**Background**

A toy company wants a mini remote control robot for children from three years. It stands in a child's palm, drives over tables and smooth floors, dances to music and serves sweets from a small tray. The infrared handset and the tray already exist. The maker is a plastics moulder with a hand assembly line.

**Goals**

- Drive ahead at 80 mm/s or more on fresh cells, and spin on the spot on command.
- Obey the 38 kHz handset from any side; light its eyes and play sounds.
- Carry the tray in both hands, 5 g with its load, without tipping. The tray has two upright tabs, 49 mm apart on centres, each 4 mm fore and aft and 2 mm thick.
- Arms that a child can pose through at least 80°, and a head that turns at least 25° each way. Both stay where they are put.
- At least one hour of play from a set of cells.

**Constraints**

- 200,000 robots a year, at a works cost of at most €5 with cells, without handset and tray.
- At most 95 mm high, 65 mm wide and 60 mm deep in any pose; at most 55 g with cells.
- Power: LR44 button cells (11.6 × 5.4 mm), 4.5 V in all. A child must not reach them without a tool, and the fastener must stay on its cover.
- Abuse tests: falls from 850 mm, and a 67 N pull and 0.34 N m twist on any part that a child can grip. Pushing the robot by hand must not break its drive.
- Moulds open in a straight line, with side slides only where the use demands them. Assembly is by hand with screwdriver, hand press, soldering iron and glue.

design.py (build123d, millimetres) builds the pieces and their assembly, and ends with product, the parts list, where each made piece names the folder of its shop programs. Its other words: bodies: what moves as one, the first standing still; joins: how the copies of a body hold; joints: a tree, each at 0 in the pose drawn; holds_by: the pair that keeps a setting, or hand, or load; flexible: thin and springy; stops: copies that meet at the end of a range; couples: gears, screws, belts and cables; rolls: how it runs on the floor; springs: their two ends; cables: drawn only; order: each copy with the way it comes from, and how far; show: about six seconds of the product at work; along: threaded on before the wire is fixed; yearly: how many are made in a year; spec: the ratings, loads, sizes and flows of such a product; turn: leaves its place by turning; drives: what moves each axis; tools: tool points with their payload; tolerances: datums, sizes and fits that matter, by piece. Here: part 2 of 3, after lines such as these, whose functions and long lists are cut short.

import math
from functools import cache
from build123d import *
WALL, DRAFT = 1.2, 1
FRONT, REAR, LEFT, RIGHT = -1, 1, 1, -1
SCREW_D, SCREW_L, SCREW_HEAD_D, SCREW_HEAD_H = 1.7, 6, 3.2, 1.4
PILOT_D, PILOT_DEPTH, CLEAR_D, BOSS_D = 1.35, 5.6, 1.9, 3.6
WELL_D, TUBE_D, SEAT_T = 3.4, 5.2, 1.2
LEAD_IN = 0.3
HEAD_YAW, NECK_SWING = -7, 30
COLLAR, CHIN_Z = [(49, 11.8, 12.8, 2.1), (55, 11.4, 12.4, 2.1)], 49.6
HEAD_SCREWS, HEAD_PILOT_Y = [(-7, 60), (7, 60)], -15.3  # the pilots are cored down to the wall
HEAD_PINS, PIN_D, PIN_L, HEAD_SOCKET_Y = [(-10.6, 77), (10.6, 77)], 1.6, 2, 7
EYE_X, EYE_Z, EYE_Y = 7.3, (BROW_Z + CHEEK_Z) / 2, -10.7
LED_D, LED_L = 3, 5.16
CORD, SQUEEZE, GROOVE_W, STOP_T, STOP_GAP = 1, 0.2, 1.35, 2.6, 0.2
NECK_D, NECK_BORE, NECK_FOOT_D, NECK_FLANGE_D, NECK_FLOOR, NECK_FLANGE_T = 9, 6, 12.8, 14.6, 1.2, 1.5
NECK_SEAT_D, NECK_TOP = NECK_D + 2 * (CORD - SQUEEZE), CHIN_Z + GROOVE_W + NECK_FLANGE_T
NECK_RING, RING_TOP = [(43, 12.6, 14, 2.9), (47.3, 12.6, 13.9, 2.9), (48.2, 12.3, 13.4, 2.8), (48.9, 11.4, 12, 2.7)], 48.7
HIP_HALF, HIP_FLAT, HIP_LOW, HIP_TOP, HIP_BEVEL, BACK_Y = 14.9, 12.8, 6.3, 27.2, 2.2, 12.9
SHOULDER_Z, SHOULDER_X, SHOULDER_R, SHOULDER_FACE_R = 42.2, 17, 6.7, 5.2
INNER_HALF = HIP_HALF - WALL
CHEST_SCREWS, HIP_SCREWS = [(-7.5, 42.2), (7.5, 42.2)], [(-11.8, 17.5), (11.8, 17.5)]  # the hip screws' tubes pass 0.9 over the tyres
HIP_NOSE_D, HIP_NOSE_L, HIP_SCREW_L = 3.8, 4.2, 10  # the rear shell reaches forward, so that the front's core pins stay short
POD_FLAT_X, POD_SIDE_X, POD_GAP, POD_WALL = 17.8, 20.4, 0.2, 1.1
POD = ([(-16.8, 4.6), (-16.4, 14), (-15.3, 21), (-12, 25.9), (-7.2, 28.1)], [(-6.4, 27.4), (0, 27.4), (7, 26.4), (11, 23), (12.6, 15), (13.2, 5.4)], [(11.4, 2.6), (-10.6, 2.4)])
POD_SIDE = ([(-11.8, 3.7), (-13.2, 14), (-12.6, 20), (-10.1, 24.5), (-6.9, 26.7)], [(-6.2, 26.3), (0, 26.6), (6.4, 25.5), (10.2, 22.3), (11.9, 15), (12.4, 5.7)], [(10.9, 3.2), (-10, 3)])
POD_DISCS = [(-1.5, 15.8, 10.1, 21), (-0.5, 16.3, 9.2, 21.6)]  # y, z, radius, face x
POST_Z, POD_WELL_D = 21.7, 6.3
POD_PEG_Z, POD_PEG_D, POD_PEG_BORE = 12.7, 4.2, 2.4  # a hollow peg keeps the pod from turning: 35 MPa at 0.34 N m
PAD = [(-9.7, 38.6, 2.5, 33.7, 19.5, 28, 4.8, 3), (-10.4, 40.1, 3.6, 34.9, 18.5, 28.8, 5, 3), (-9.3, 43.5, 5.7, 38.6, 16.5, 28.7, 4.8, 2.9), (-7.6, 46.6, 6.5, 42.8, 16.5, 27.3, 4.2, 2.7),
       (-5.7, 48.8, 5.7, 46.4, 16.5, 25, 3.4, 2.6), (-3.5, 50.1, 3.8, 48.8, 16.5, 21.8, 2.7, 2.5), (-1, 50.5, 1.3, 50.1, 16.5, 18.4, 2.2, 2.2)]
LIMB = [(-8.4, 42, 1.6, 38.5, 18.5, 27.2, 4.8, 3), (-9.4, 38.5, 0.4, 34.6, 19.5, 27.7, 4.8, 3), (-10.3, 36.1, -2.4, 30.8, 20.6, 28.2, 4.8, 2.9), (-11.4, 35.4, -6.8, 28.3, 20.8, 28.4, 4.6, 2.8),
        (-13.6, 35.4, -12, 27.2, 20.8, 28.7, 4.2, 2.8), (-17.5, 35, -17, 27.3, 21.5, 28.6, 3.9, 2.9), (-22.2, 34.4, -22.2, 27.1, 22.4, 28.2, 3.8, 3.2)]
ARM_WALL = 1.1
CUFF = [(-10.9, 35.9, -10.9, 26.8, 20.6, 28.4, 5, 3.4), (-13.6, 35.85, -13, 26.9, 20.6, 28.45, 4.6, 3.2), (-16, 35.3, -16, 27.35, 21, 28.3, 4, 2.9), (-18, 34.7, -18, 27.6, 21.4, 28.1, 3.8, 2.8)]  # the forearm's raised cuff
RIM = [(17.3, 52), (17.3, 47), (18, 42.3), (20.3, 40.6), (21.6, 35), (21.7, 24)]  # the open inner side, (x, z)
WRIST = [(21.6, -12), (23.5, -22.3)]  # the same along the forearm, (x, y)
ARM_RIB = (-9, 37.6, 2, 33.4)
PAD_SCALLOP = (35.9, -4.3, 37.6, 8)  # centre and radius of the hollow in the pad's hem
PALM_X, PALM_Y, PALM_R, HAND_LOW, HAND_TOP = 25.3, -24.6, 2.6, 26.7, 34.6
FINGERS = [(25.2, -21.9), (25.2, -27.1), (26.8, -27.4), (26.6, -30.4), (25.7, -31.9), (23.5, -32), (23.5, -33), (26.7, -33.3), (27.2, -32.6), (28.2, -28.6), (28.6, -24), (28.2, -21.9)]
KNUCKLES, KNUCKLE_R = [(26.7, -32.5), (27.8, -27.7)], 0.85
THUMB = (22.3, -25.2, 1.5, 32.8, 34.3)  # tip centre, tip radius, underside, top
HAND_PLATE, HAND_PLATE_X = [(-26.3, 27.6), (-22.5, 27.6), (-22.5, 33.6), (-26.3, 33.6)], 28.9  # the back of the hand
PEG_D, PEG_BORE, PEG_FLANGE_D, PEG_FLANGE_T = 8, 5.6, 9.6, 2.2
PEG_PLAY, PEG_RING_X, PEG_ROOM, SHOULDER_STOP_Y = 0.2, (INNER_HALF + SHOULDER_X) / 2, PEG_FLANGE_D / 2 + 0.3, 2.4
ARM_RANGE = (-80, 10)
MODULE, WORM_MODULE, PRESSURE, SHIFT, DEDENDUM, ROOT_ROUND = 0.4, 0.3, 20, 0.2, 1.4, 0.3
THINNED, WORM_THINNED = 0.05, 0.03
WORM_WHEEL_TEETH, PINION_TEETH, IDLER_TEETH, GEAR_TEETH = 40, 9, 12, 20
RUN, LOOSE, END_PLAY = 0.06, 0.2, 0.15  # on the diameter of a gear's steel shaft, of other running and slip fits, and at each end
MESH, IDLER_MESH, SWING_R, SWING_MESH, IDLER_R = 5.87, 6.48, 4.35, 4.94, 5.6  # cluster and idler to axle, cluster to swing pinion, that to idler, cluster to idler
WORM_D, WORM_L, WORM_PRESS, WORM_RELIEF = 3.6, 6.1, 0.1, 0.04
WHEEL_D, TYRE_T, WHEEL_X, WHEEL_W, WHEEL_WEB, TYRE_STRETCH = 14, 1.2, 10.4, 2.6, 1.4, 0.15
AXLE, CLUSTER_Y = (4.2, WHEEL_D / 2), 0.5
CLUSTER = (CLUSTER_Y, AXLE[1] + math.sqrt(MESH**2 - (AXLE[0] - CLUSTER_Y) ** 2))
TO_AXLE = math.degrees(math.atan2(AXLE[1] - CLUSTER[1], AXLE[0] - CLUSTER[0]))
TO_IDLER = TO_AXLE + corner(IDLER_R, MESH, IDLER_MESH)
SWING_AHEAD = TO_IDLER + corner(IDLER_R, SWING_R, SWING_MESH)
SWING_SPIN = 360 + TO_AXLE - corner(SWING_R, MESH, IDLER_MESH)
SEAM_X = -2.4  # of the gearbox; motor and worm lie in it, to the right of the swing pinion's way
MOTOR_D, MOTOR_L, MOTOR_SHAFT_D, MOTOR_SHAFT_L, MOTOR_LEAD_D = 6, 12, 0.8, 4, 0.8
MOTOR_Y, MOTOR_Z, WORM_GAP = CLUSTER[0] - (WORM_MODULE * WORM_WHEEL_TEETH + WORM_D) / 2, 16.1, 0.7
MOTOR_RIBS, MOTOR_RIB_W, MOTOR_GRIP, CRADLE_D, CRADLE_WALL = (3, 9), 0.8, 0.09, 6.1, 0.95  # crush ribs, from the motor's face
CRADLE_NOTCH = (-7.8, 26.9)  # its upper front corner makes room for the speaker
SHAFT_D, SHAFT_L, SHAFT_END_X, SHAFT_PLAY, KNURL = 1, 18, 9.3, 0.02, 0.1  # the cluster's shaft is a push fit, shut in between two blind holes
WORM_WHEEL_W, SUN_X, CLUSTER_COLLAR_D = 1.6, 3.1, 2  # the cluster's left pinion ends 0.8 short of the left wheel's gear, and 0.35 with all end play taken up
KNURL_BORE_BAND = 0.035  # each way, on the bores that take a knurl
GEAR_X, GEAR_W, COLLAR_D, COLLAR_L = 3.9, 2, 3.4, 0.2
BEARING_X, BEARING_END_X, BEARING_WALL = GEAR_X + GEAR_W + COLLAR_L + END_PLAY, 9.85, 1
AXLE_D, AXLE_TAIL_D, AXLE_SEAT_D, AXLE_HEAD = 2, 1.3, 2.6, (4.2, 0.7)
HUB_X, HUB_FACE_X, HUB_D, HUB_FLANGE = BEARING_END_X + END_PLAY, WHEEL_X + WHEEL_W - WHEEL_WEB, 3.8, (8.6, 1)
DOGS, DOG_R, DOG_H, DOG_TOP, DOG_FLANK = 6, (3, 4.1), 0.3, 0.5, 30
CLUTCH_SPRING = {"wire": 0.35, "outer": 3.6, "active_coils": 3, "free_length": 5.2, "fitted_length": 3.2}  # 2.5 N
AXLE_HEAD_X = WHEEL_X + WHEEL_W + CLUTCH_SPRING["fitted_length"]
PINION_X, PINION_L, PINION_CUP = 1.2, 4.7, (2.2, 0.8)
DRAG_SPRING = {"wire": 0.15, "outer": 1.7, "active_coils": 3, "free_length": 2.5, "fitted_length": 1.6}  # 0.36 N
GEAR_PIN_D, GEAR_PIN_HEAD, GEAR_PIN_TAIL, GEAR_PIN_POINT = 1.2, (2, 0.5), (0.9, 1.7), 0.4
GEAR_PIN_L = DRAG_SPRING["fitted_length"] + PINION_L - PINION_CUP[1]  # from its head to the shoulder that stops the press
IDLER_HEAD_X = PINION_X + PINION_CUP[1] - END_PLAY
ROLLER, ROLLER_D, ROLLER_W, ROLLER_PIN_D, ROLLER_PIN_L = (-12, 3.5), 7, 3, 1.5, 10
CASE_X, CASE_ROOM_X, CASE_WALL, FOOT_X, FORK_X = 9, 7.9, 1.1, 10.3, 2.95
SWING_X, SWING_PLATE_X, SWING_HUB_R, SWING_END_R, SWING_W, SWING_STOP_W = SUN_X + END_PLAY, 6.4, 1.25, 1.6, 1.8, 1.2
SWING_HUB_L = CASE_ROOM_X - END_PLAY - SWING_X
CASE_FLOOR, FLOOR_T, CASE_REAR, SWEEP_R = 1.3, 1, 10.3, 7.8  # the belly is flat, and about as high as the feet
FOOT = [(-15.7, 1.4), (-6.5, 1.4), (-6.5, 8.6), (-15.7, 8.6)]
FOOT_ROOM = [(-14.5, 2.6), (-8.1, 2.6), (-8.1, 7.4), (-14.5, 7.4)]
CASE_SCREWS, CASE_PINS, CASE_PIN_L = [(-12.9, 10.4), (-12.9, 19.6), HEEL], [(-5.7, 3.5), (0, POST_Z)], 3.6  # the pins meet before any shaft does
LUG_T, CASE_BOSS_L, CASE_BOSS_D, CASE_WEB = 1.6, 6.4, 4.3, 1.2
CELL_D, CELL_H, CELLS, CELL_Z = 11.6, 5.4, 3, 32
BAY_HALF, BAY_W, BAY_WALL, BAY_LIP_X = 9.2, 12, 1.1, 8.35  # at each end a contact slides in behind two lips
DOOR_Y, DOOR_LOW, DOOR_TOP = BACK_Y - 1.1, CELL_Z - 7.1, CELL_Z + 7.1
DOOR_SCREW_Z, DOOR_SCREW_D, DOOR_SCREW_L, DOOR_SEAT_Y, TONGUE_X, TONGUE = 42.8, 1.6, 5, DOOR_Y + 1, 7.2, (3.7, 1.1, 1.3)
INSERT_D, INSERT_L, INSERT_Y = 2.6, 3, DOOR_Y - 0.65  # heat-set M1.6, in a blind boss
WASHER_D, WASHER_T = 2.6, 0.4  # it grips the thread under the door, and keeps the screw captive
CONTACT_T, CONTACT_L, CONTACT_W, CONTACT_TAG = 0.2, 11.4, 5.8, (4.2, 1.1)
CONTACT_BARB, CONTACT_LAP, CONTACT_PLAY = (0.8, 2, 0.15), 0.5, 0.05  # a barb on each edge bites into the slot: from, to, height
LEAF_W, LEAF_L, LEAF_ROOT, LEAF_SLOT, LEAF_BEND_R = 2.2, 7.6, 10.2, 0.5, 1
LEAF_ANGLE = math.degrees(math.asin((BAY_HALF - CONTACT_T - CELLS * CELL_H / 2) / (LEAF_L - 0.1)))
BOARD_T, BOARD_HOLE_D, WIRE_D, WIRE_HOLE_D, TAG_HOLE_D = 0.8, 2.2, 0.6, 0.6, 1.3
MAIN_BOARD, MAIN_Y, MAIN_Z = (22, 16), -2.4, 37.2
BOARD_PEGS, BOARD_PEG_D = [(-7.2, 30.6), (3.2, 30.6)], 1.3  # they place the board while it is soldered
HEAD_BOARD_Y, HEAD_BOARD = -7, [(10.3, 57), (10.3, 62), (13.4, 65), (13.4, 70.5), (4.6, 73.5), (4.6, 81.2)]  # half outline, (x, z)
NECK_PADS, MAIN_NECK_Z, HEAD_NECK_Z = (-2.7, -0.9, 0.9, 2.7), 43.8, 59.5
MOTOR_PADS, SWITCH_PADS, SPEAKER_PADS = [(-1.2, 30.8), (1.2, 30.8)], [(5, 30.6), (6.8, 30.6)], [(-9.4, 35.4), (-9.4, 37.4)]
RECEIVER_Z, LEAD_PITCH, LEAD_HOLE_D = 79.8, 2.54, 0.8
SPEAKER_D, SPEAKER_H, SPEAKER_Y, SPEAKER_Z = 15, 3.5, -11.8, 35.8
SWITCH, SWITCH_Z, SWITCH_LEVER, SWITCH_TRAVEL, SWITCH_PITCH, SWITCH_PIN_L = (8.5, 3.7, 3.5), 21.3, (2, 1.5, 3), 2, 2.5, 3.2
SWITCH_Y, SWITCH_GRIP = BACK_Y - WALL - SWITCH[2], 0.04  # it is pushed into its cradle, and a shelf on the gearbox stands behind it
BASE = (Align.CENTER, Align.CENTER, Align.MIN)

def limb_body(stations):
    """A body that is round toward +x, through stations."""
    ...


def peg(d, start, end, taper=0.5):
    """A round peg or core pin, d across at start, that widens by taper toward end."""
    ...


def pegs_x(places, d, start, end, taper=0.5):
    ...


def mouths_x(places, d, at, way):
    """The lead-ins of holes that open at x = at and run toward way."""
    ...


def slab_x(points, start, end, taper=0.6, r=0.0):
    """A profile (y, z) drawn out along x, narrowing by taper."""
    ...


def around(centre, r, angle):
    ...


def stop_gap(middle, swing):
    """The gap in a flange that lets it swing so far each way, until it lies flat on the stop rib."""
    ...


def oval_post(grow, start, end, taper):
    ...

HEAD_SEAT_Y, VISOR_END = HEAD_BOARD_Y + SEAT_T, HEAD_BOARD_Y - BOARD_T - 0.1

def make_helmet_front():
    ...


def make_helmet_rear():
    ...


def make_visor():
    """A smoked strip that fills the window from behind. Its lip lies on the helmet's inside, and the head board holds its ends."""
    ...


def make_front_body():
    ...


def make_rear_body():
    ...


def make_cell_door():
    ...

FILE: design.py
# ---------------------------------------------------------------- side pods


def pod_profile(x, outline, inset=0.0, step=True):
    """The pod seen from the side, drawn in by inset all round."""
    front, rear, low = ([(x, -2 + (y + 2) * (1 - inset / 14.5), 15.5 + (z - 15.5) * (1 - inset / 11.5)) for y, z in points] for points in outline)
    with BuildLine() as line:
        if step:
            Spline(*front)
            Line(front[-1], rear[0])
            Spline(*rear)
        else:
            Spline(*front[:-1], *rear)
        Polyline(rear[-1], *low, front[0])
    return Face(line.wire())


def pod_room(grow=0.0):
    wall = POD_WALL - grow
    with BuildPart() as room:
        loft([pod_profile(HIP_HALF - 1, POD, wall - 0.05, False), pod_profile(POD_FLAT_X - wall / 2, POD, wall + 0.1, False), pod_profile(POD_SIDE_X - wall, POD_SIDE, wall, False)], ruled=True)
    return room.part


POD_SEAT_X = HIP_HALF + SEAT_T


def pod_well():
    mouth = pegs_x([(0, POST_Z + 0.3)], POD_WELL_D + 0.9, POD_SIDE_X + 0.3, 23, 12)
    return mouth + pegs_x([(0, POST_Z)], POD_WELL_D - 0.4, POD_SEAT_X, 23, 2) + pegs_x([(0, POST_Z)], CLEAR_D, HIP_HALF - 0.1, POD_SEAT_X + 0.1, 0)


def pod_peg(end):
    start = INNER_HALF + 0.1
    with BuildPart() as tube:
        add(pegs_x([(0, POD_PEG_Z)], POD_PEG_D, start, end))
        chamfer(tube.edges().filter_by(GeomType.CIRCLE).sort_by(Axis.X)[0], LEAD_IN)
        add(pegs_x([(0, POD_PEG_Z)], POD_PEG_BORE, start, end, -0.5), mode=Mode.SUBTRACT)
    return tube.part


@cache
def make_left_pod():
    with BuildPart() as room:
        add(pod_room())
        y, z, r, x = POD_DISCS[-1]
        add(pegs_x([(y, z)], 2 * (r - POD_WALL), x - POD_WALL, POD_FLAT_X, 3))
        add([*pegs_x([(0, POST_Z)], POD_WELL_D + 1.8, HIP_HALF, 23, 4), pod_peg(23)], mode=Mode.SUBTRACT)
    with BuildPart() as pod:
        loft([pod_profile(HIP_HALF + POD_GAP, POD), pod_profile(POD_FLAT_X - 0.3, POD, 0.06), pod_profile(POD_FLAT_X + 0.3, POD, 0.25), pod_profile(POD_SIDE_X - 0.25, POD_SIDE, -0.3), pod_profile(POD_SIDE_X, POD_SIDE, 0.1)], ruled=True)
        for y, z, r, x in POD_DISCS:
            with BuildSketch(Plane.XY.offset(z)) as disc:
                Polygon((POD_SIDE_X - 0.6, y), (x + 0.15, y), (x, y + r - 0.2), (POD_SIDE_X - 0.6, y + r + 0.45), align=None)
                fillet(disc.vertices().sort_by(Axis.X)[-2], 0.45)
            revolve(axis=Axis((0, y, z), (1, 0, 0)))
        add(room.part, mode=Mode.SUBTRACT)
        add([*pegs_x([(0, POST_Z)], POD_WELL_D + 1.8, HIP_HALF, HIP_HALF + POD_GAP, 4), pod_peg(HIP_HALF + POD_GAP)])
        add(pod_well(), mode=Mode.SUBTRACT)
    return pod.part


def make_right_pod():
    with BuildPart() as pod:
        add(mirror(make_left_pod(), Plane.YZ, mode=Mode.PRIVATE))
    return pod.part


# ---------------------------------------------------------------- arms


def inside(stations, wall):
    """The stations of the room in a limb."""
    out = []
    for y0, z0, y1, z1, x0, x1, m, n in stations:
        k = wall / math.dist((y0, z0), (y1, z1))
        out.append((y0 + k * (y1 - y0), z0 + k * (z1 - z0), y1 - k * (y1 - y0), z1 - k * (z1 - z0), x0 - 0.2, x1 - wall, m - 0.3, n - 0.1))
    return out


def arm_room(grow=0.0):
    wall = ARM_WALL - grow
    cap = [(-3.9 - grow, 48.3 + grow, 3.8 + grow, 47 + grow, 16.3, 22 + grow, 2.7, 2.5), (-1.2, 49.3 + grow, 1.3, 48.9 + grow, 16.3, 18 + grow, 2.2, 2.2)]
    wrist = (-22.2 + wall, 34.55, -22.2 + wall, 27.25, *LIMB[-1][4:])
    with BuildPart() as room:
        add(limb_body(inside([(-9.9, 41, 4, 36, 17.5, 28.5, 4.6, 2.9), *PAD[2:4]], wall + 0.1) + cap))
        add(limb_body(inside([*LIMB[:-1], wrist], wall + 0.05)))
    return room.part


def beside_arm():
    """All that lies on the body's side of the arm's open rim."""
    with BuildPart() as beside:
        with BuildSketch(Plane.XZ):
            Polygon(*RIM[::-1], (5, RIM[0][1]), (5, RIM[-1][1]), align=None)
        extrude(amount=30, both=True)
        with BuildSketch(Plane.XY.offset(RIM[-1][1])):
            Polygon(*WRIST[::-1], (19, WRIST[0][1]), (19, WRIST[1][1]), align=None)
        extrude(amount=13)
    return beside.part


def hand():
    """A palm socket and a hooked, ribbed finger plate: a clip for the tray's tab."""
    x, y, r, low, high = THUMB
    with BuildPart() as palm:
        with Locations((PALM_X, PALM_Y, HAND_LOW)):
            Cylinder(PALM_R, HAND_TOP - HAND_LOW, align=BASE, rotation=(0, 0, 180))
        fillet(palm.edges().filter_by(GeomType.CIRCLE), 0.5)
    with BuildPart() as thumb:
        with BuildSketch(Plane.XY.offset(low)):
            SlotCenterPoint(((x + PALM_X) / 2, (y + PALM_Y) / 2), (x, y), 2 * r)
        extrude(amount=high - low)
        fillet(thumb.edges().filter_by(Axis.Z, reverse=True), 0.45)
    with BuildPart() as clip:
        with BuildSketch(Plane.XY.offset(HAND_LOW + 0.6)) as plate:
            Polygon(*FINGERS, align=None)
            fillet(plate.vertices(), 0.3)
        extrude(amount=HAND_TOP - HAND_LOW - 1.3, dir=(0, 0, 1))
        with Locations(*[(kx, ky, HAND_LOW + 0.3) for kx, ky in KNUCKLES]):
            Cylinder(KNUCKLE_R, HAND_TOP - HAND_LOW - 0.7, align=BASE)
        add([palm.part, thumb.part])
        add(slab_x(HAND_PLATE, HAND_PLATE_X - 1.1, HAND_PLATE_X, 10, 0.5))
        add(palm_socket(), mode=Mode.SUBTRACT)
    return clip.part


def palm_socket():
    with BuildPart() as socket:
        add(slab_x([(PALM_Y - 1.5, 29.9), (PALM_Y + 1.6, 29.9), (PALM_Y + 1.6, THUMB[3] - 0.1), (PALM_Y - 1.5, THUMB[3] - 0.1)], 22, PALM_X + 1.2, 1))
        add(slab_x([(PALM_Y - 1.3, 28), (PALM_Y + 0.7, 28), (PALM_Y + 0.7, 31), (PALM_Y - 1.3, 31)], 22, PALM_X + 1, 1, 0.9))
    return socket.part


PEG_X = INNER_HALF - 0.1  # where the flange bears inside the shells


def shoulder_peg():
    """Flange, neck and boss, cored down to the skin. The stop rib works in a gap in the tube's end, and behind that gap the boss is thinned."""
    start, far, end = SHOULDER_X + 0.08, 29.5, PEG_X - PEG_FLANGE_T
    r, bore, flange = PEG_D / 2, PEG_BORE / 2, PEG_FLANGE_D / 2
    gap = stop_gap(-sum(ARM_RANGE) / 2, (ARM_RANGE[1] - ARM_RANGE[0]) / 2)
    with BuildPart() as pivot:
        with BuildSketch(Plane.XY.offset(SHOULDER_Z)):
            Polygon((end, bore + 0.05), (far, bore - 0.12), (far, flange + 0.14), (start, flange + 0.02), (start, r), (PEG_X, r), (PEG_X, flange), (end + 0.3, flange - 0.04), (end, flange - 0.3), align=None)
        revolve(axis=Axis((0, 0, SHOULDER_Z), (1, 0, 0)))
        with BuildSketch(Plane.YZ.offset(end)):
            with Locations((0, SHOULDER_Z)):
                Polygon(*gap, align=None)
        extrude(amount=PEG_FLANGE_T, mode=Mode.SUBTRACT)
        with BuildSketch(Plane.YZ.offset(start)):
            with Locations((0, SHOULDER_Z)):
                Polygon(*gap, align=None)
                Circle(r + 0.05, mode=Mode.SUBTRACT)
        extrude(amount=far - start, taper=0.5, mode=Mode.SUBTRACT)
    with BuildPart() as within:
        add(arm_room(0.5))
        add(pegs_x([(0, SHOULDER_Z)], PEG_FLANGE_D + 0.4, 0, RIM[3][0], 0))
        add(pivot.part, mode=Mode.INTERSECT)
    return within.part


@cache
def make_left_arm():
    y0, z0, y1, z1 = ARM_RIB
    with BuildPart() as room:
        add(arm_room())
        add(slab_x([(y0 - 3, z0 + 0.6), (y1, z1 - 0.5), (y1, z1 + 0.5), (y0 - 3, z0 + 1.6)], 23.5, 30, -DRAFT), mode=Mode.SUBTRACT)
    with BuildPart() as pad:
        add(limb_body(PAD))
        fillet(pad.faces().sort_by(Axis.Z)[0].edges().sort_by(SortBy.LENGTH)[-1], 0.4)
        with Locations(PAD_SCALLOP[:3]):
            Sphere(PAD_SCALLOP[3], mode=Mode.SUBTRACT)
    with BuildPart() as arm:
        add([pad.part, limb_body(LIMB), limb_body(CUFF)])
        add(room.part, mode=Mode.SUBTRACT)
        add(beside_arm(), mode=Mode.SUBTRACT)
        add(hand())
        add(shoulder_peg())
    return arm.part


def make_right_arm():
    with BuildPart() as arm:
        add(mirror(make_left_arm(), Plane.YZ, mode=Mode.PRIVATE))
    return arm.part


# ---------------------------------------------------------------- drive; its round pieces lie along their own z


def gear_face(teeth, shift, module=MODULE):
    """Involute teeth with round roots, the first on +x."""
    pitch, angle = module * teeth / 2, math.radians(PRESSURE)
    base, tip, root = pitch * math.cos(angle), pitch + module * (1 + shift), pitch - module * (DEDENDUM - shift)
    at_pitch = (module * (math.pi / 2 + 2 * shift * math.tan(angle)) - THINNED) / (2 * pitch) + math.tan(angle) - angle
    foot = root + ROOT_ROUND * module
    start = max(base, foot + 0.02)

    def flank(r, tooth, way):
        roll = math.acos(min(base / r, 1))
        return around((0, 0), r, 360 * tooth / teeth + way * math.degrees(at_pitch - math.tan(roll) + roll))

    edges = []
    for k in range(teeth):
        for way in (-1, 1):
            edges.append(Edge.make_line(flank(foot, k, way), flank(start, k, way)))
            edges.append(Edge.make_three_point_arc(*[flank(r, k, way) for r in (start, (start + tip) / 2 - 0.04, tip)]))
        edges += [Edge.make_line(flank(tip, k, -1), flank(tip, k, 1)), Edge.make_three_point_arc(flank(foot, k, 1), around((0, 0), root, 360 * (k + 0.5) / teeth), flank(foot, k + 1, -1))]
    return Face(Wire(edges))


def bore(d, low, high, lead_low=0.15, lead_high=0.15):
    """The room for a shaft along z, with a lead-in at each end."""
    r = d / 2
    with BuildPart() as room:
        with BuildSketch(Plane.XZ):
            Polygon((0, low), (r + lead_low, low), (r, low + lead_low), (r, high - lead_high), (r + lead_high, high), (0, high), align=None)
        revolve(axis=Axis.Z)
    return room.part


CLUSTER_ENDS = (END_PLAY - BEARING_X - SEAM_X, SUN_X - SEAM_X)


def make_cluster_gear():
    """The worm wheel, with the right wheel's pinion below it and the swing gear's above. A collar keeps the gate's scar off the gearbox."""
    low, high = CLUSTER_ENDS
    with BuildPart() as gear:
        extrude(gear_face(WORM_WHEEL_TEETH, 0, WORM_MODULE), WORM_WHEEL_W / 2, both=True)
        extrude(gear_face(PINION_TEETH, SHIFT).translate((0, 0, low + COLLAR_L)), high - low - COLLAR_L, dir=(0, 0, 1))
        with Locations((0, 0, low)):
            Cylinder(CLUSTER_COLLAR_D / 2, COLLAR_L, align=BASE)
        add(bore(SHAFT_D + RUN, low, high, 0.05), mode=Mode.SUBTRACT)
    return gear.part


def make_pinion():
    """The cup at its inner end takes the drag spring, or the idler's pin head."""
    d, depth = PINION_CUP
    with BuildPart() as pinion:
        extrude(gear_face(IDLER_TEETH, SHIFT), PINION_L, dir=(0, 0, 1))
        Cylinder(d / 2, depth, align=BASE, mode=Mode.SUBTRACT)
        add(bore(GEAR_PIN_D + RUN, depth, PINION_L, 0.05, 0.05), mode=Mode.SUBTRACT)
    return pinion.part


def gear_pin_outline():
    (head, h), (tail, tail_l), r = GEAR_PIN_HEAD, GEAR_PIN_TAIL, GEAR_PIN_D / 2
    knurl, end = (tail + KNURL) / 2, GEAR_PIN_L + tail_l
    return [(0, -h), (head / 2 - 0.1, -h), (head / 2, -h + 0.1), (head / 2, 0), (r, 0), (r, GEAR_PIN_L), (knurl, GEAR_PIN_L), (knurl, end - GEAR_PIN_POINT), (tail / 2 - 0.1, end), (0, end)]


def make_gear_pin():
    """Its knurled tail is thinner than its shank: it passes the pinion freely, and is pressed in up to the shoulder."""
    with BuildPart() as pin:
        with BuildSketch(Plane.XZ):
            Polygon(*gear_pin_outline(), align=None)
        revolve(axis=Axis.Z)
    return pin.part


def make_swing_arm():
    """A long hub on the cluster's shaft keeps it square. Its round end meets the gearbox's stops, and there the teeth pull it into mesh."""
    boss = PINION_X + PINION_L - SWING_X
    with BuildPart() as arm:
        with BuildSketch(Plane.XY.offset(SWING_PLATE_X - SWING_X)):
            Rectangle(SWING_R, SWING_W, align=(Align.MIN, Align.CENTER))
            with Locations((SWING_R, 0)):
                Circle(SWING_END_R)
        extrude(amount=SWING_HUB_L - SWING_PLATE_X + SWING_X)
        Cylinder(SWING_HUB_R, SWING_HUB_L, align=BASE, rotation=(0, 0, 180))
        with Locations((SWING_R, 0, boss)):
            Cylinder(SWING_HUB_R + 0.1, SWING_HUB_L - boss, align=BASE)
            Cylinder(GEAR_PIN_TAIL[0] / 2, SWING_HUB_L - boss, align=BASE, mode=Mode.SUBTRACT)
        add(bore(SHAFT_D + RUN, 0, SWING_HUB_L, 0.1), mode=Mode.SUBTRACT)
    return arm.part


def coil_spring(sizes):
    with BuildPart() as spring:
        Cylinder(sizes["outer"] / 2, sizes["fitted_length"], align=BASE)
        Hole(sizes["outer"] / 2 - sizes["wire"])
    return spring.part


def make_drag_spring():
    return coil_spring(DRAG_SPRING)


def make_clutch_spring():
    return coil_spring(CLUTCH_SPRING)


def worm_bore():
    """Three lands crush on the motor's shaft, and flow into the room between them, so that the hub hardly stretches."""
    with BuildSketch() as bore:
        Circle((MOTOR_SHAFT_D + WORM_RELIEF) / 2)
        RegularPolygon((MOTOR_SHAFT_D - WORM_PRESS) / 2, 3, major_radius=False, mode=Mode.INTERSECT)
    return bore.face()


WORM_BORE_L = MOTOR_SHAFT_L - WORM_GAP


def make_worm():
    """Its bore is blind: pressed home on the shaft's tip, it stands clear of the motor's nose."""
    lead, root, tip = math.pi * WORM_MODULE, WORM_D / 2 - 1.25 * WORM_MODULE, WORM_D / 2 + WORM_MODULE
    half = [lead / 4 + WORM_THINNED + (r - WORM_D / 2) * math.tan(math.radians(PRESSURE)) for r in (root, tip + 0.02)]
    gap = Face(Wire.make_polygon([(root, 0, -half[0]), (tip + 0.02, 0, -half[1]), (tip + 0.02, 0, half[1]), (root, 0, half[0])]))
    turn = Solid.sweep(gap, Edge.make_helix(lead, lead, WORM_D / 2), is_frenet=True)
    with BuildPart() as worm:
        Cylinder(tip, WORM_L, align=BASE, rotation=(0, 0, 45))
        for k in range(-1, math.ceil(WORM_L / lead) + 1):
            add(turn.translate((0, 0, k * lead)), mode=Mode.SUBTRACT)
        extrude(worm_bore(), WORM_BORE_L, dir=(0, 0, 1), mode=Mode.SUBTRACT)
        Cone(MOTOR_SHAFT_D / 2 + 0.2, MOTOR_SHAFT_D / 2 - 0.1, LEAD_IN, align=BASE, mode=Mode.SUBTRACT)
    return worm.part


def make_wheel_gear():
    """It is pressed onto its axle's knurled tail, up to the shoulder."""
    with BuildPart() as gear:
        extrude(gear_face(GEAR_TEETH, 0), GEAR_W, dir=(0, 0, 1))
        Cylinder(COLLAR_D / 2, GEAR_W + COLLAR_L, align=BASE)
        add(bore(AXLE_TAIL_D, 0, GEAR_W + COLLAR_L, 0.1, 0.1), mode=Mode.SUBTRACT)
    return gear.part


GEAR_KNURL, HUB_KNURL = (0.4, GEAR_W + COLLAR_L), (HUB_X + 0.3 - GEAR_X, HUB_FACE_X - GEAR_X)  # along the axle


def axle_outline():
    tail, r, seat, (head, h), under = AXLE_TAIL_D / 2, AXLE_D / 2, AXLE_SEAT_D / 2, AXLE_HEAD, AXLE_HEAD_X - GEAR_X
    (a, b), (c, d), knurl = GEAR_KNURL, HUB_KNURL, KNURL / 2
    return [(0, 0), (tail - 0.1, 0), (tail + knurl, a), (tail + knurl, b), (r - 0.1, b), (r, b + 0.1), (r, c - 0.2), (r + knurl, c), (r + knurl, d), (seat - 0.05, d), (seat, d + 0.1),
            (seat, under), (head / 2, under), (head / 2, under + h - 0.2), (head / 2 - 0.2, under + h), (0, under + h)]


def make_axle():
    """One to a wheel, in steps: knurled tail for the gear, journal, knurl for the hub, seat for wheel and spring, head."""
    with BuildPart() as axle:
        with BuildSketch(Plane.XZ):
            Polygon(*axle_outline(), align=None)
        revolve(axis=Axis.Z)
    return axle.part


def dogs(face, past=0.0):
    """The clutch's radial ridges, standing on z = face. past lengthens them, for their grooves."""
    foot = DOG_TOP / 2 + DOG_H / math.tan(math.radians(DOG_FLANK))
    with BuildPart() as ridge:
        with BuildSketch(Plane.YZ.offset(DOG_R[0] - past)):
            Polygon((-foot, face), (foot, face), (DOG_TOP / 2, face + DOG_H), (-DOG_TOP / 2, face + DOG_H), align=None)
        extrude(amount=DOG_R[1] - DOG_R[0] + 2 * past)
    return [ridge.part.rotate(Axis.Z, 360 * k / DOGS) for k in range(DOGS)]


def make_wheel_hub():
    """The driving half of the clutch, pressed onto the axle's knurl up to the shoulder."""
    length, (flange, t) = HUB_FACE_X - HUB_X, HUB_FLANGE
    with BuildPart() as hub:
        Cylinder(HUB_D / 2, length, align=BASE)
        with Locations((0, 0, length - t)):
            Cylinder(flange / 2, t, align=BASE)
        add(dogs(length))
        add(bore(AXLE_D, 0, length, 0.1, 0.1), mode=Mode.SUBTRACT)
    return hub.part


RIM_R, RIM_RIB = WHEEL_D / 2 - TYRE_T, (0.3, 0.8)


def rim_line(grow):
    h, w = RIM_RIB
    return [(RIM_R + grow + dr, WHEEL_W / 2 + dz) for dr, dz in ((0, -WHEEL_W / 2), (0, -w / 2 - h), (h, -w / 2), (h, w / 2), (0, w / 2 + h), (0, WHEEL_W / 2))]


def make_wheel():
    """A cup over the hub's flange, with grooves for its dogs."""
    rim, face = RIM_R - 1, WHEEL_W - WHEEL_WEB
    with BuildPart() as wheel:
        with BuildSketch(Plane.XZ):
            Polygon((0, face), (rim - 0.05, face), (rim, 0), *rim_line(0), (0, WHEEL_W), align=None)
        revolve(axis=Axis.Z)
        add(dogs(face, 0.15), mode=Mode.SUBTRACT)
        add(bore(AXLE_SEAT_D + 0.1, face, WHEEL_W, 0.1, 0.1), mode=Mode.SUBTRACT)
    return wheel.part


def make_tyre():
    # drawn as moulded, with its bore inside the rim; stretched on, it is 0.25 larger across
    with BuildPart() as tyre:
        with BuildSketch(Plane.XZ) as section:
            Polygon(*rim_line(-TYRE_STRETCH)[::-1], (WHEEL_D / 2, 0), (WHEEL_D / 2, WHEEL_W), align=None)
            fillet(section.vertices().group_by(Axis.X)[-1], 0.5)
        revolve(axis=Axis.Z)
    return tyre.part


def make_roller():
    hub, end = 1.7, FORK_X - 0.15
    with BuildPart() as roller:
        with BuildSketch(Plane.XZ):
            with BuildLine():
                side = [((ROLLER_PIN_D + LOOSE) / 2, end), (hub, end), (hub + 0.05, ROLLER_W / 2), (ROLLER_D / 2 - 0.5, ROLLER_W / 2)]
                Polyline(*side[::-1], *[(r, -z) for r, z in side])
                ThreePointArc(side[-1], (ROLLER_D / 2, 0), (side[-1][0], -side[-1][1]))
            make_face()
        revolve(axis=Axis.Z)
    return roller.part


IDLER, SWING_PIN, SPIN_PIN = (around(CLUSTER, r, angle) for r, angle in ((IDLER_R, TO_IDLER), (SWING_R, SWING_AHEAD), (SWING_R, SWING_SPIN)))
MOTOR_TOP = MOTOR_Z + MOTOR_L + 0.1


def bearing(a, b):
    return math.degrees(math.atan2(b[1] - a[1], b[0] - a[0]))


def case_top(grow):
    """From the rear wall over the swing pinion's way to the worm's front."""
    arch = [around(CLUSTER, SWEEP_R + grow, angle) for angle in (62, 85, 108, 131)]
    return [(CASE_REAR - CASE_WALL + grow, 15 + grow / 2), *arch, (MOTOR_Y + 0.6 - grow / 2, MOTOR_Z - CASE_WALL + grow), (MOTOR_Y - 2.6 - grow, MOTOR_Z - CASE_WALL + grow)]


CASE = [(MOTOR_Y - 2.6 - CASE_WALL, 7), (-8.2, 7), (-8.2, CASE_FLOOR), (CASE_REAR, CASE_FLOOR), *case_top(CASE_WALL)]
CASE_ROOM = [(MOTOR_Y - 2.6, 8.9), (-6.9, 8.9), (-6.9, CASE_FLOOR + FLOOR_T), (CASE_REAR - CASE_WALL, CASE_FLOOR + FLOOR_T), *case_top(0)]  # the ledge under the worm keeps it from walking off its shaft


def upright(d, low, high):
    return peg(d, (SEAM_X, MOTOR_Y, low), (SEAM_X, MOTOR_Y, high), 0)


def swing_stop(gear, pin, distance):
    """A rib from a gear's boss that meets the swing arm's end, and so sets the centres of that mesh."""
    way = bearing(gear, pin)
    tip = around(gear, distance - SWING_END_R, way)
    return slab_x([around(place, SWING_STOP_W / 2, way + turn) for place, turn in ((gear, -90), (tip, -90), (tip, 90), (gear, 90))], SWING_PLATE_X, CASE_X, -0.5)

def gearbox_rooms(side):
    """What the core forms in one half: the gear room round its bosses, the foot's hollow, the roller's gap and the motor's cradle."""
    with BuildPart() as gears:
        add(slab_x(CASE_ROOM, SEAM_X, side * CASE_ROOM_X, r=0.3))
        add(pegs_x(CASE_PINS[:1], BOSS_D, SEAM_X, side * CASE_X), mode=Mode.SUBTRACT)
        add(pegs_x([AXLE], AXLE_D + 2 * BEARING_WALL, side * BEARING_X, side * CASE_X), mode=Mode.SUBTRACT)
        if side == LEFT:
            add(pegs_x([IDLER], GEAR_PIN_D + 2 * BEARING_WALL, PINION_X + PINION_L + END_PLAY, CASE_X), mode=Mode.SUBTRACT)
            add([swing_stop(IDLER, SWING_PIN, SWING_MESH), swing_stop(AXLE, SPIN_PIN, IDLER_MESH)], mode=Mode.SUBTRACT)
        else:
            add(pegs_x([CLUSTER], SHAFT_D + 2 * BEARING_WALL, -BEARING_X, -CASE_X), mode=Mode.SUBTRACT)
    with BuildPart() as foot:
        add(slab_x(FOOT_ROOM, SEAM_X, side * (FOOT_X - WALL), r=0.3))
        add(pegs_x([ROLLER], 3.8, side * FORK_X, side * FOOT_X), mode=Mode.SUBTRACT)
    (y0, z0), _, (y1, z1), _ = FOOT_ROOM
    gap = slab_x([(y0 - 2, z0 - 2), (y1, z0 - 2), (y1, z1), (y0 - 2, z1)], SEAM_X, side * FORK_X)
    with BuildPart() as cradle:
        add(upright(CRADLE_D, MOTOR_Z, MOTOR_TOP))
        add([upright(CRADLE_D + 1, MOTOR_Z + z, MOTOR_Z + z + MOTOR_RIB_W) for z in MOTOR_RIBS], mode=Mode.SUBTRACT)
        add(upright(MOTOR_D - MOTOR_GRIP, MOTOR_Z + 1, MOTOR_TOP - 1))
    y, z = CRADLE_NOTCH
    notch = slab_x([(y - 5, z), (y, z), (y, z + 4), (y - 5, z + 4)], SEAM_X, SEAM_X + side * MOTOR_D, 0)
    throat = slab_x([(MOTOR_Y + 0.6, MOTOR_Z - 2), (MOTOR_Y + 4, MOTOR_Z - 2), (MOTOR_Y + 4, MOTOR_Z + 1.2), (MOTOR_Y + 0.6, MOTOR_Z + 1.2)], SEAM_X, SEAM_X + side * (MOTOR_D / 2 - 0.2))
    return [gears.part, foot.part, gap, throat, cradle.part, notch, upright(MOTOR_D - 1.3, MOTOR_Z - 1.5, MOTOR_TOP + 2)]


def gearbox_holes(side):
    """The holes that the core's pins form, with their lead-ins."""
    holes = pegs_x([AXLE], AXLE_D + RUN, 0, side * (BEARING_END_X + 0.5), 0)
    holes += pegs_x([ROLLER], ROLLER_PIN_D + RUN, 0, side * (ROLLER_PIN_L / 2 + END_PLAY), 0) + mouths_x([ROLLER], ROLLER_PIN_D + RUN, side * FORK_X, side)
    if side == LEFT:
        holes += pegs_x([CLUSTER], SHAFT_D + SHAFT_PLAY, 0, SHAFT_END_X, 0) + mouths_x([CLUSTER], SHAFT_D - 0.3, CASE_ROOM_X, side)
        holes += pegs_x([IDLER], GEAR_PIN_D + RUN, 0, IDLER_HEAD_X + GEAR_PIN_L, 0) + pegs_x([IDLER], GEAR_PIN_TAIL[0], 0, CASE_X + 0.5, 0)
        return holes + pegs_x(CASE_SCREWS, PILOT_D - 0.05, SEAM_X + PILOT_DEPTH, SEAM_X - 0.1, 0.55)
    holes += pegs_x([CLUSTER], SHAFT_D + SHAFT_PLAY, 0, SHAFT_END_X - SHAFT_L - END_PLAY, 0) + mouths_x([CLUSTER], SHAFT_D, -BEARING_X, side)
    holes += pegs_x(CASE_PINS, PIN_D + 0.06, SEAM_X - CASE_PIN_L - 1, SEAM_X + 0.1) + mouths_x(CASE_PINS, PIN_D, SEAM_X, side)
    return holes + pegs_x(CASE_SCREWS, CLEAR_D, SEAM_X + 0.1, SEAM_X - LUG_T - 0.1, 0)


def outer_holes(side):
    """Those that the cavity forms: the pod screw's pilot, the axle's lead-in, and the coring behind the lower pin."""
    holes = pegs_x([(0, POST_Z)], PILOT_D - 0.05, side * (HIP_HALF - PILOT_DEPTH), side * (HIP_HALF + 0.1), 0.55) + mouths_x([AXLE], AXLE_D - 0.2, side * BEARING_END_X, -side)
    return holes + (pegs_x(CASE_PINS[:1], PIN_D, SEAM_X + WALL, FOOT_X + 0.5) if side == LEFT else [])


def gearbox_half(side):
    boss_end, shelf = SEAM_X + (CASE_BOSS_L if side == LEFT else -LUG_T), SWITCH_Z - SWITCH[1] / 2 + 0.3
    with BuildPart() as half:
        add(slab_x(CASE, SEAM_X, side * CASE_X, r=0.5))
        add(slab_x(FOOT, SEAM_X, side * FOOT_X, r=0.5))
        add(upright(CRADLE_D + 2 * CRADLE_WALL, MOTOR_Z - 0.5, MOTOR_TOP + CRADLE_WALL))
        add(pegs_x([AXLE], AXLE_D + 2 * BEARING_WALL, side * BEARING_END_X, side * CASE_ROOM_X) + pegs_x([CLUSTER], SHAFT_D + 2 * BEARING_WALL, side * BEARING_END_X, side * CASE_ROOM_X))
        add(oval_post(0.14, SEAM_X, side * HIP_HALF, 0.5))
        add(slab_x([(1, shelf), (SWITCH_Y - 0.1, shelf), (SWITCH_Y - 0.1, shelf + 1), (1, shelf + 1)], SEAM_X, side * SWITCH[0] / 2))  # it takes a push on the switch
        add(pegs_x(CASE_SCREWS, CASE_BOSS_D - 0.1, boss_end, SEAM_X))
        for (y, z), wall, low in zip(CASE_SCREWS, (MOTOR_Y - 3, MOTOR_Y - 2, CASE_REAR - 0.5), (2 * CASE_WEB, CASE_WEB, CASE_WEB)):  # webs from the screws' bosses; the first reaches the foot
            add(slab_x([(y, z - low), (wall, z - low), (wall, z + CASE_WEB), (y, z + CASE_WEB)], SEAM_X, boss_end))
        split(bisect_by=Plane.YZ.offset(SEAM_X), keep=Keep.TOP if side == LEFT else Keep.BOTTOM)
        for room in gearbox_rooms(side):
            add(room, mode=Mode.SUBTRACT)
        for hole in gearbox_holes(side) + outer_holes(side):
            add(hole, mode=Mode.SUBTRACT)
        if side == LEFT:
            for y, z in CASE_PINS:
                with BuildSketch(Plane.XY.offset(z)):
                    tip, r = SEAM_X - CASE_PIN_L, PIN_D / 2
                    Polygon((tip, y), (SEAM_X, y), (SEAM_X, y + r), (tip + LEAD_IN, y + r - 0.04), (tip, y + r - LEAD_IN), align=None)
                revolve(axis=Axis((0, y, z), (1, 0, 0)))
    return half.part


def make_gearbox_left():
    return gearbox_half(LEFT)


def make_gearbox_right():
    return gearbox_half(RIGHT)


# ---------------------------------------------------------------- contacts and boards; a board's +z faces forward

MAIN_HOLES, PEG_HOLES = ([(x, z - MAIN_Z) for x, z in places] for places in (CHEST_SCREWS, BOARD_PEGS))
PEG_HOLE_D = BOARD_PEG_D + 0.1
TAG_PADS = [(s * (BAY_HALF - CONTACT_T / 2), CELL_Z - MAIN_Z) for s in (LEFT, RIGHT)]
MAIN_WIRE_PADS = [(x, z - MAIN_Z) for x, z in [*[(x, MAIN_NECK_Z) for x in NECK_PADS], *MOTOR_PADS, *SWITCH_PADS, *SPEAKER_PADS]]
HEAD_OUTLINE = [(s * x, z - EYE_Z) for s, order in ((1, 1), (-1, -1)) for x, z in HEAD_BOARD[::order]]
HEAD_HOLES = [(x, z - EYE_Z) for x, z in HEAD_SCREWS]
HEAD_WIRE_PADS = [(x, HEAD_NECK_Z - EYE_Z) for x in NECK_PADS]
EYE_PADS = [(s * EYE_X + k * LEAD_PITCH / 2, 0) for s in (LEFT, RIGHT) for k in (-1, 1)]
RECEIVER_PADS = [(k * LEAD_PITCH, RECEIVER_Z - EYE_Z) for k in (-1, 0, 1)]


def contact_edge():
    """One edge of the contact, from its tag's end to its top."""
    (tag_l, tag_w), (start, end, barb), half = CONTACT_TAG, CONTACT_BARB, CONTACT_W / 2
    return [(-tag_l, tag_w / 2), (0, tag_w / 2), (0, half), (start, half), (end, half + barb), (end, half), (CONTACT_L, half)]


def make_cell_contact():
    """A barbed plate with a solder tag, and a leaf that is lanced from it and presses on the cell."""
    with BuildPart() as contact:
        with BuildSketch() as flat:
            Polygon(*[(x, -y) for x, y in contact_edge()], *contact_edge()[::-1], align=None)
            with Locations((LEAF_ROOT - (LEAF_L + LEAF_SLOT) / 2, 0)):
                Rectangle(LEAF_L + LEAF_SLOT, LEAF_W + 2 * LEAF_SLOT, mode=Mode.SUBTRACT)
        extrude(amount=CONTACT_T)
        with BuildSketch(Plane.XZ):
            centre, turn = (LEAF_ROOT, CONTACT_T + LEAF_BEND_R), -90 - LEAF_ANGLE
            straight = LEAF_L - math.radians(LEAF_ANGLE) * (LEAF_BEND_R + CONTACT_T / 2)
            with BuildLine():
                knees = [around(centre, r, turn) for r in (LEAF_BEND_R, LEAF_BEND_R + CONTACT_T)]
                tips = [around(knee, straight, turn - 90) for knee in knees]
                Polyline(knees[0], *tips, knees[1])
                Line((LEAF_ROOT, 0), (LEAF_ROOT, CONTACT_T))
                for r in (LEAF_BEND_R, LEAF_BEND_R + CONTACT_T):
                    CenterArc(centre, r, -90, -LEAF_ANGLE)
            make_face()
        extrude(amount=LEAF_W / 2, both=True)
    return contact.part


def bare_board(outline, drills):
    with BuildPart() as board:
        with BuildSketch():
            Polygon(*outline, align=None)
            for places, d in drills:
                with Locations(*places):
                    Circle(d / 2, mode=Mode.SUBTRACT)
        extrude(amount=BOARD_T)
    return board.part


MAIN_OUTLINE = [(i * MAIN_BOARD[0] / 2, j * MAIN_BOARD[1] / 2) for i, j in ((-1, -1), (1, -1), (1, 1), (-1, 1))]


def make_main_board():
    return bare_board(MAIN_OUTLINE, [(MAIN_HOLES, BOARD_HOLE_D), (PEG_HOLES, PEG_HOLE_D), (TAG_PADS, TAG_HOLE_D), (MAIN_WIRE_PADS, WIRE_HOLE_D)])


def make_head_board():
    return bare_board(HEAD_OUTLINE, [(HEAD_HOLES, BOARD_HOLE_D), (EYE_PADS + RECEIVER_PADS, LEAD_HOLE_D), (HEAD_WIRE_PADS, WIRE_HOLE_D)])


# ---------------------------------------------------------------- bought parts

TOP = (Align.CENTER, Align.CENTER, Align.MAX)


def pan_screw(d, length, point):
    with BuildPart() as screw:
        with BuildSketch(Plane.XZ):
            Polygon((0, -length), (0.15 if point > d / 2 else d / 2 - point, -length), (d / 2, point - length), (d / 2, 0), (SCREW_HEAD_D / 2, 0), (SCREW_HEAD_D / 2, 0.65), (1.05, SCREW_HEAD_H - 0.1), (0, SCREW_HEAD_H - 0.1), align=None)
        revolve(axis=Axis.Z)
        with Locations((0, 0, SCREW_HEAD_H)), PolarLocations(0, 2, angular_range=180):
            Box(1.7, 0.4, 0.9, align=TOP, mode=Mode.SUBTRACT)
    return screw.part


def make_screw():
    return pan_screw(SCREW_D, SCREW_L, 0.8 * SCREW_D)


def make_hip_screw():
    return pan_screw(SCREW_D, HIP_SCREW_L, 0.8 * SCREW_D)


def make_door_screw():
    return pan_screw(DOOR_SCREW_D, DOOR_SCREW_L, 0.2)


def make_door_nut():
    with BuildPart() as insert:
        Cylinder(INSERT_D / 2, INSERT_L, align=TOP)
        Hole(DOOR_SCREW_D / 2)
    return insert.part


def make_door_washer():
    with BuildPart() as washer:
        Cylinder(WASHER_D / 2, WASHER_T, align=BASE)
        Hole(DOOR_SCREW_D / 2)
    return washer.part


def o_ring(bore):
    with BuildPart() as ring:
        Torus((bore + CORD) / 2, CORD / 2)
    return ring.part


def make_neck_ring():
    return o_ring(NECK_D)


def make_shoulder_ring():
    return o_ring(PEG_D)


def plain_pin(d, length):
    with BuildPart() as pin:
        Cylinder(d / 2, length, align=BASE)
        chamfer(pin.edges().filter_by(GeomType.CIRCLE), d / 10)
    return pin.part


def make_roller_pin():
    return plain_pin(ROLLER_PIN_D, ROLLER_PIN_L)


def make_cluster_shaft():
    return plain_pin(SHAFT_D, SHAFT_L)


def make_motor_can():
    with BuildPart() as can:
        Cylinder(MOTOR_D / 2, MOTOR_L, align=TOP)
        fillet(can.edges().group_by(Axis.Z)[-1], 0.3)
        Cylinder(1.1, 0.5, align=BASE)  # the front bearing's nose
        with Locations((0, 0, -MOTOR_L)):
            Cylinder(MOTOR_D / 2 - 0.5, 0.8, mode=Mode.SUBTRACT)
        with Locations((0, 0, 0.5)):
            Hole(MOTOR_SHAFT_D / 2 + 0.03, MOTOR_L - 1.5)
    return can.part


def make_motor_shaft():
    with BuildPart() as shaft:
        with Locations((0, 0, MOTOR_SHAFT_L)):
            Cylinder(MOTOR_SHAFT_D / 2, MOTOR_SHAFT_L + MOTOR_L - 3, align=TOP)
        chamfer(shaft.edges().group_by(Axis.Z)[-1], 0.1)
    return shaft.part


def make_cell():
    """Its plus face lies on z = 0."""
    with BuildPart() as cell:
        Cylinder(CELL_D / 2, CELL_H - 0.5, align=BASE)
        fillet(cell.edges().filter_by(GeomType.CIRCLE), 0.4)
        Cylinder(4.5, CELL_H, align=BASE)
    return cell.part


SPEAKER_TABS = [(5, -1), (5, 1)]


def make_speaker():
    r = SPEAKER_D / 2
    with BuildPart() as speaker:
        with BuildSketch(Plane.XZ):
            Polygon((0, -0.3), (2, -0.6), (2.6, -1.1), (r - 1.3, -0.4), (r - 1.3, 0), (r, 0), (r, -1), (r - 1, -1), (r - 1.5, -2), (3.8, -2), (3.8, -SPEAKER_H), (0, -SPEAKER_H), align=None)
        revolve(axis=Axis.Z)
        with Locations(*[(x, y, -2) for x, y in SPEAKER_TABS]):
            Box(1.2, 1.2, 0.3, align=TOP)
    return speaker.part


def make_switch_body():
    length, width, height = SWITCH
    with BuildPart() as body:
        Box(length - 0.4, width - 0.4, height, align=BASE)
        with Locations((0, 0, height)):
            Box(length, width, height - 0.8, align=TOP)
        with Locations((0, 0, height)):
            Box(SWITCH_LEVER[0] + SWITCH_TRAVEL + 0.2, SWITCH_LEVER[1] + 0.2, 2, mode=Mode.SUBTRACT)
        with GridLocations(SWITCH_PITCH, 0, 3, 1):
            Box(0.6, 0.4, SWITCH_PIN_L, align=TOP)
    return body.part


def make_switch_lever():
    with BuildPart() as lever:
        with Locations((-SWITCH_TRAVEL / 2, 0, SWITCH[2] - 0.95)):
            Box(*SWITCH_LEVER[:2], SWITCH_LEVER[2] + 0.95, align=BASE)
    return lever.part


def make_eye():
    with BuildPart() as led:
        Cylinder(1.9, 1, align=BASE)
        Cylinder(LED_D / 2, LED_L, align=BASE)
        fillet(led.edges().group_by(Axis.Z)[-1], 1.45)
        with GridLocations(LEAD_PITCH, 0, 2, 1):
            Box(0.5, 0.5, 4, align=TOP)
    return led.part


def make_receiver():
    """Its lens looks along +z, and its leads run toward -y."""
    with BuildPart() as receiver:
        with Locations((0, -1, 0)):
            Box(5, 6.95, 2.8)
        with Locations((0, 0, 1.4)):
            Sphere(2, arc_size1=0)
        with Locations((0, -6.4, 0)), GridLocations(LEAD_PITCH, 0, 3, 1):
            Box(0.5, 5, 0.4)
    return receiver.part


# ---------------------------------------------------------------- assembly

HEAD = Rot(0, 0, HEAD_YAW)


def across(x, place, turn=0.0, side=LEFT):
    """A round piece on a shaft that runs left to right through place (y, z), with its z toward side and its x at turn from +y."""
    return Plane((x, *place), x_dir=(0, *around((0, 0), 1, turn)), z_dir=(side, 0, 0)).location


def facing(side, x, y, z):
    return Plane((x, y, z), x_dir=(1, 0, 0), z_dir=(0, side, 0)).location


def meshed(turn, teeth, toward, other_teeth):
    """The turn of a gear that lies at the angle toward from one that stands at turn."""
    return toward + 180 + (180 + (toward - turn) * teeth) / other_teeth


SWING_TURN = meshed(0, PINION_TEETH, SWING_AHEAD, IDLER_TEETH)
IDLER_TURN = meshed(SWING_TURN, IDLER_TEETH, bearing(SWING_PIN, IDLER), IDLER_TEETH)
GEAR_TURN = {LEFT: meshed(IDLER_TURN, IDLER_TEETH, bearing(IDLER, AXLE), GEAR_TEETH), RIGHT: meshed(0, PINION_TEETH, TO_AXLE, GEAR_TEETH)}
WORM_TOP = MOTOR_Z - WORM_GAP
WORM_TURN = 90 + 360 * (WORM_TOP - CLUSTER[1]) / (math.pi * WORM_MODULE)
DRAG_X = PINION_X + PINION_CUP[1] - DRAG_SPRING["fitted_length"]
MOTOR = Plane((SEAM_X, MOTOR_Y, MOTOR_Z), x_dir=(1, 0, 0), z_dir=(0, 0, -1)).location

if __name__ == "__main__":
    screw, pinion, gear_pin, wheel_gear, wheel, tyre, contact, cell, eye, shoulder_ring = (
        make_screw(), make_pinion(), make_gear_pin(), make_wheel_gear(), make_wheel(), make_tyre(), make_cell_contact(), make_cell(), make_eye(), make_shoulder_ring())
    hip_screw, axle, wheel_hub, clutch_spring = make_hip_screw(), make_axle(), make_wheel_hub(), make_clutch_spring()
    assembly = Compound(children=[
        Location() * make_front_body(),  # Front body-1
        Location() * make_rear_body(),  # Rear body-1
        Location() * make_left_pod(),  # Left pod-1
        Location() * make_right_pod(),  # Right pod-1
        Location() * make_left_arm(),  # Left arm-1
        Location() * make_right_arm(),  # Right arm-1
        *[across(s * PEG_RING_X, (0, SHOULDER_Z)) * shoulder_ring for s in (LEFT, RIGHT)],  # Shoulder ring
        Location((0, 0, CHIN_Z + NECK_FLOOR / 2)) * make_neck_ring(),  # Neck ring-1
        HEAD * make_helmet_front(),  # Helmet front-1
        HEAD * make_helmet_rear(),  # Helmet rear-1
        HEAD * make_visor(),  # Visor-1
        HEAD * facing(FRONT, 0, HEAD_BOARD_Y, EYE_Z) * make_head_board(),  # Head board-1
        *[HEAD * facing(FRONT, s * EYE_X, EYE_Y, EYE_Z) * eye for s in (LEFT, RIGHT)],  # Eye
        HEAD * Location((0, 0, RECEIVER_Z)) * make_receiver(),  # Infrared receiver-1
        *[HEAD * facing(REAR, x, HEAD_SEAT_Y, z) * screw for x, z in HEAD_SCREWS],  # Head screw
        Location() * make_gearbox_left(),  # Gearbox left-1
        Location() * make_gearbox_right(),  # Gearbox right-1
        MOTOR * make_motor_can(),  # Motor can-1
        MOTOR * make_motor_shaft(),  # Motor shaft-1
        Plane((SEAM_X, MOTOR_Y, WORM_TOP), x_dir=around((0, 0), 1, WORM_TURN), z_dir=(0, 0, -1)).location * make_worm(),  # Worm-1
        across(SHAFT_END_X - SHAFT_L, CLUSTER) * make_cluster_shaft(),  # Cluster shaft-1
        across(SEAM_X, CLUSTER) * make_cluster_gear(),  # Cluster gear-1
        across(SWING_X, CLUSTER, SWING_AHEAD) * make_swing_arm(),  # Swing arm-1
        *[across(PINION_X, place, turn) * pinion for place, turn in ((SWING_PIN, SWING_TURN), (IDLER, IDLER_TURN))],  # Pinion
        *[across(x, place) * gear_pin for x, place in ((DRAG_X, SWING_PIN), (IDLER_HEAD_X, IDLER))],  # Gear pin
        across(DRAG_X, SWING_PIN) * make_drag_spring(),  # Drag spring-1
        *[across(s * GEAR_X, AXLE, 0, s) * axle for s in (LEFT, RIGHT)],  # Axle
        *[across(s * GEAR_X, AXLE, GEAR_TURN[s], s) * wheel_gear for s in (LEFT, RIGHT)],  # Wheel gear
        *[across(s * HUB_X, AXLE, 0, s) * wheel_hub for s in (LEFT, RIGHT)],  # Wheel hub
        *[across(s * WHEEL_X, AXLE, 0, s) * wheel for s in (LEFT, RIGHT)],  # Wheel
        *[across(s * (WHEEL_X + WHEEL_W), AXLE, 0, s) * clutch_spring for s in (LEFT, RIGHT)],  # Clutch spring
        *[across(s * WHEEL_X, AXLE, 0, s) * tyre for s in (LEFT, RIGHT)],  # Tyre
        across(0, ROLLER) * make_roller(),  # Roller-1
        across(-ROLLER_PIN_L / 2, ROLLER) * make_roller_pin(),  # Roller pin-1
        *[across(SEAM_X - LUG_T, place, 0, RIGHT) * screw for place in CASE_SCREWS],  # Gearbox screw
        *[across(s * POD_SEAT_X, (0, POST_Z), 0, s) * screw for s in (LEFT, RIGHT)],  # Pod screw
        *[facing(REAR, x, MAIN_Y + SEAT_T, z) * screw for x, z in CHEST_SCREWS],  # Body screw
        *[facing(REAR, x, SEAT_T, z) * hip_screw for x, z in HIP_SCREWS],  # Hip screw
        facing(FRONT, 0, MAIN_Y, MAIN_Z) * make_main_board(),  # Main board-1
        facing(FRONT, 0, SPEAKER_Y, SPEAKER_Z) * make_speaker(),  # Speaker-1
        facing(REAR, 0, SWITCH_Y, SWITCH_Z) * make_switch_body(),  # Switch body-1
        facing(REAR, 0, SWITCH_Y, SWITCH_Z) * make_switch_lever(),  # Switch lever-1
        *[across(s * BAY_HALF, (0, CELL_Z), 0, -s) * contact for s in (LEFT, RIGHT)],  # Cell contact
        *[across((CELLS / 2 - k) * CELL_H, (DOOR_Y / 2, CELL_Z), 0, RIGHT) * cell for k in range(CELLS)],  # Cell
        Location() * make_cell_door(),  # Cell door-1
        facing(REAR, 0, DOOR_SEAT_Y, DOOR_SCREW_Z) * make_door_screw(),  # Door screw-1
        facing(FRONT, 0, DOOR_Y - 0.1, DOOR_SCREW_Z) * make_door_washer(),  # Door washer-1
        facing(REAR, 0, INSERT_Y, DOOR_SCREW_Z) * make_door_nut(),  # Door nut-1
    ])

WHITE = "#f2f2f0 plastic"
MOTOR_NAME = "coreless motor 6 x 12, shaft 0.8, 4.5 V, 40 ohm, 2 mN m/A, 20500 rpm without load"
SWITCH_NAME = "slide switch SPDT, 8.5 x 3.7, 2 mm travel, lever 3"
X, Y, Z = [1, 0, 0], [0, 1, 0], [0, 0, 1]


def moulded(name, material="ABS", finish=WHITE):
    return {name: {"folder": name.lower().replace(" ", "_"), "material": material, "finish": finish}}


def minus(way):
    return [-v for v in way]


def put(*copies, way, travel):
    return {"put": list(copies), "from": way, "travel": travel}


def on_head(x, y, z):
    """A point or direction of the head, as the head stands."""
    return list(Vector(x, y, z).rotate(Axis.Z, HEAD_YAW))


def knurl_bore(*at):
    return {"features": [{"at": list(at), "size": [-KNURL_BORE_BAND, KNURL_BORE_BAND]}]}


def hinge(name, moves, place, on="body", **more):
    return {"name": name, "type": "hinge", "on": on, "moves": moves, "at": [0, *place], "axis": X, **more}


def wire(colour, *through, d=WIRE_D):
    return {"d": d, "finish": f"{colour} plastic", "through": [list(point) for point in through]}


def neck_wire(x, colour):
    """A loop in the back of the head takes the neck's turn, and lets the helmet come off."""
    ahead = on_head(0, -1, 0)
    return wire(colour, ("body", [x, MAIN_Y, MAIN_NECK_Z], Y), ("body", [0.7 * x, 0.2, RING_TOP - 1.5], Z), ("body", [0.6 * x, 0.2, NECK_TOP], Z),
                ("head", on_head(x, 8, 65), Z), ("head", on_head(x, 3.5, 70), ahead), ("head", on_head(x, -1, 65), minus(Z)), ("head", on_head(x, HEAD_BOARD_Y, HEAD_NECK_Z), ahead))


def motor_wire(pad, colour):
    """An arch in the chest, 30 mm or more, lets it be soldered with the drive lying before the open rear body."""
    x, z = pad
    r, y = 3.1 + 0.5 * x, MOTOR_Y + 0.3
    return wire(colour, ("body", [SEAM_X - x, MOTOR_Y, MOTOR_Z + MOTOR_L - 0.4], Z), ("body", [SEAM_X - x, MOTOR_Y, MOTOR_TOP + 1], Z), ("body", [-1 - r, y, 39], Z), ("body", [-1, y, 39 + r], X),
                ("body", [-1 + r, y + 0.3, 39], minus(Z)), ("body", [x, -6.1, z + 2.9], minus(Z)), ("body", [x, MAIN_Y - BOARD_T, z], Y), d=MOTOR_LEAD_D)


def switch_wire(pin, pad, colour):
    x, z = pad
    low = CELL_Z - BAY_W / 2 - BAY_WALL - 0.6
    return wire(colour, ("body", [pin, SWITCH_Y - SWITCH_PIN_L + 0.4, SWITCH_Z], [0.7, 0.1, 0.7]), ("body", [x - 0.6, 2.2, low], [0.3, -1, 0]), ("body", [x, -3, low], minus(Y)),
                ("body", [x, -6.2, (low + z) / 2], Z), ("body", [x, MAIN_Y - BOARD_T, z], Y))
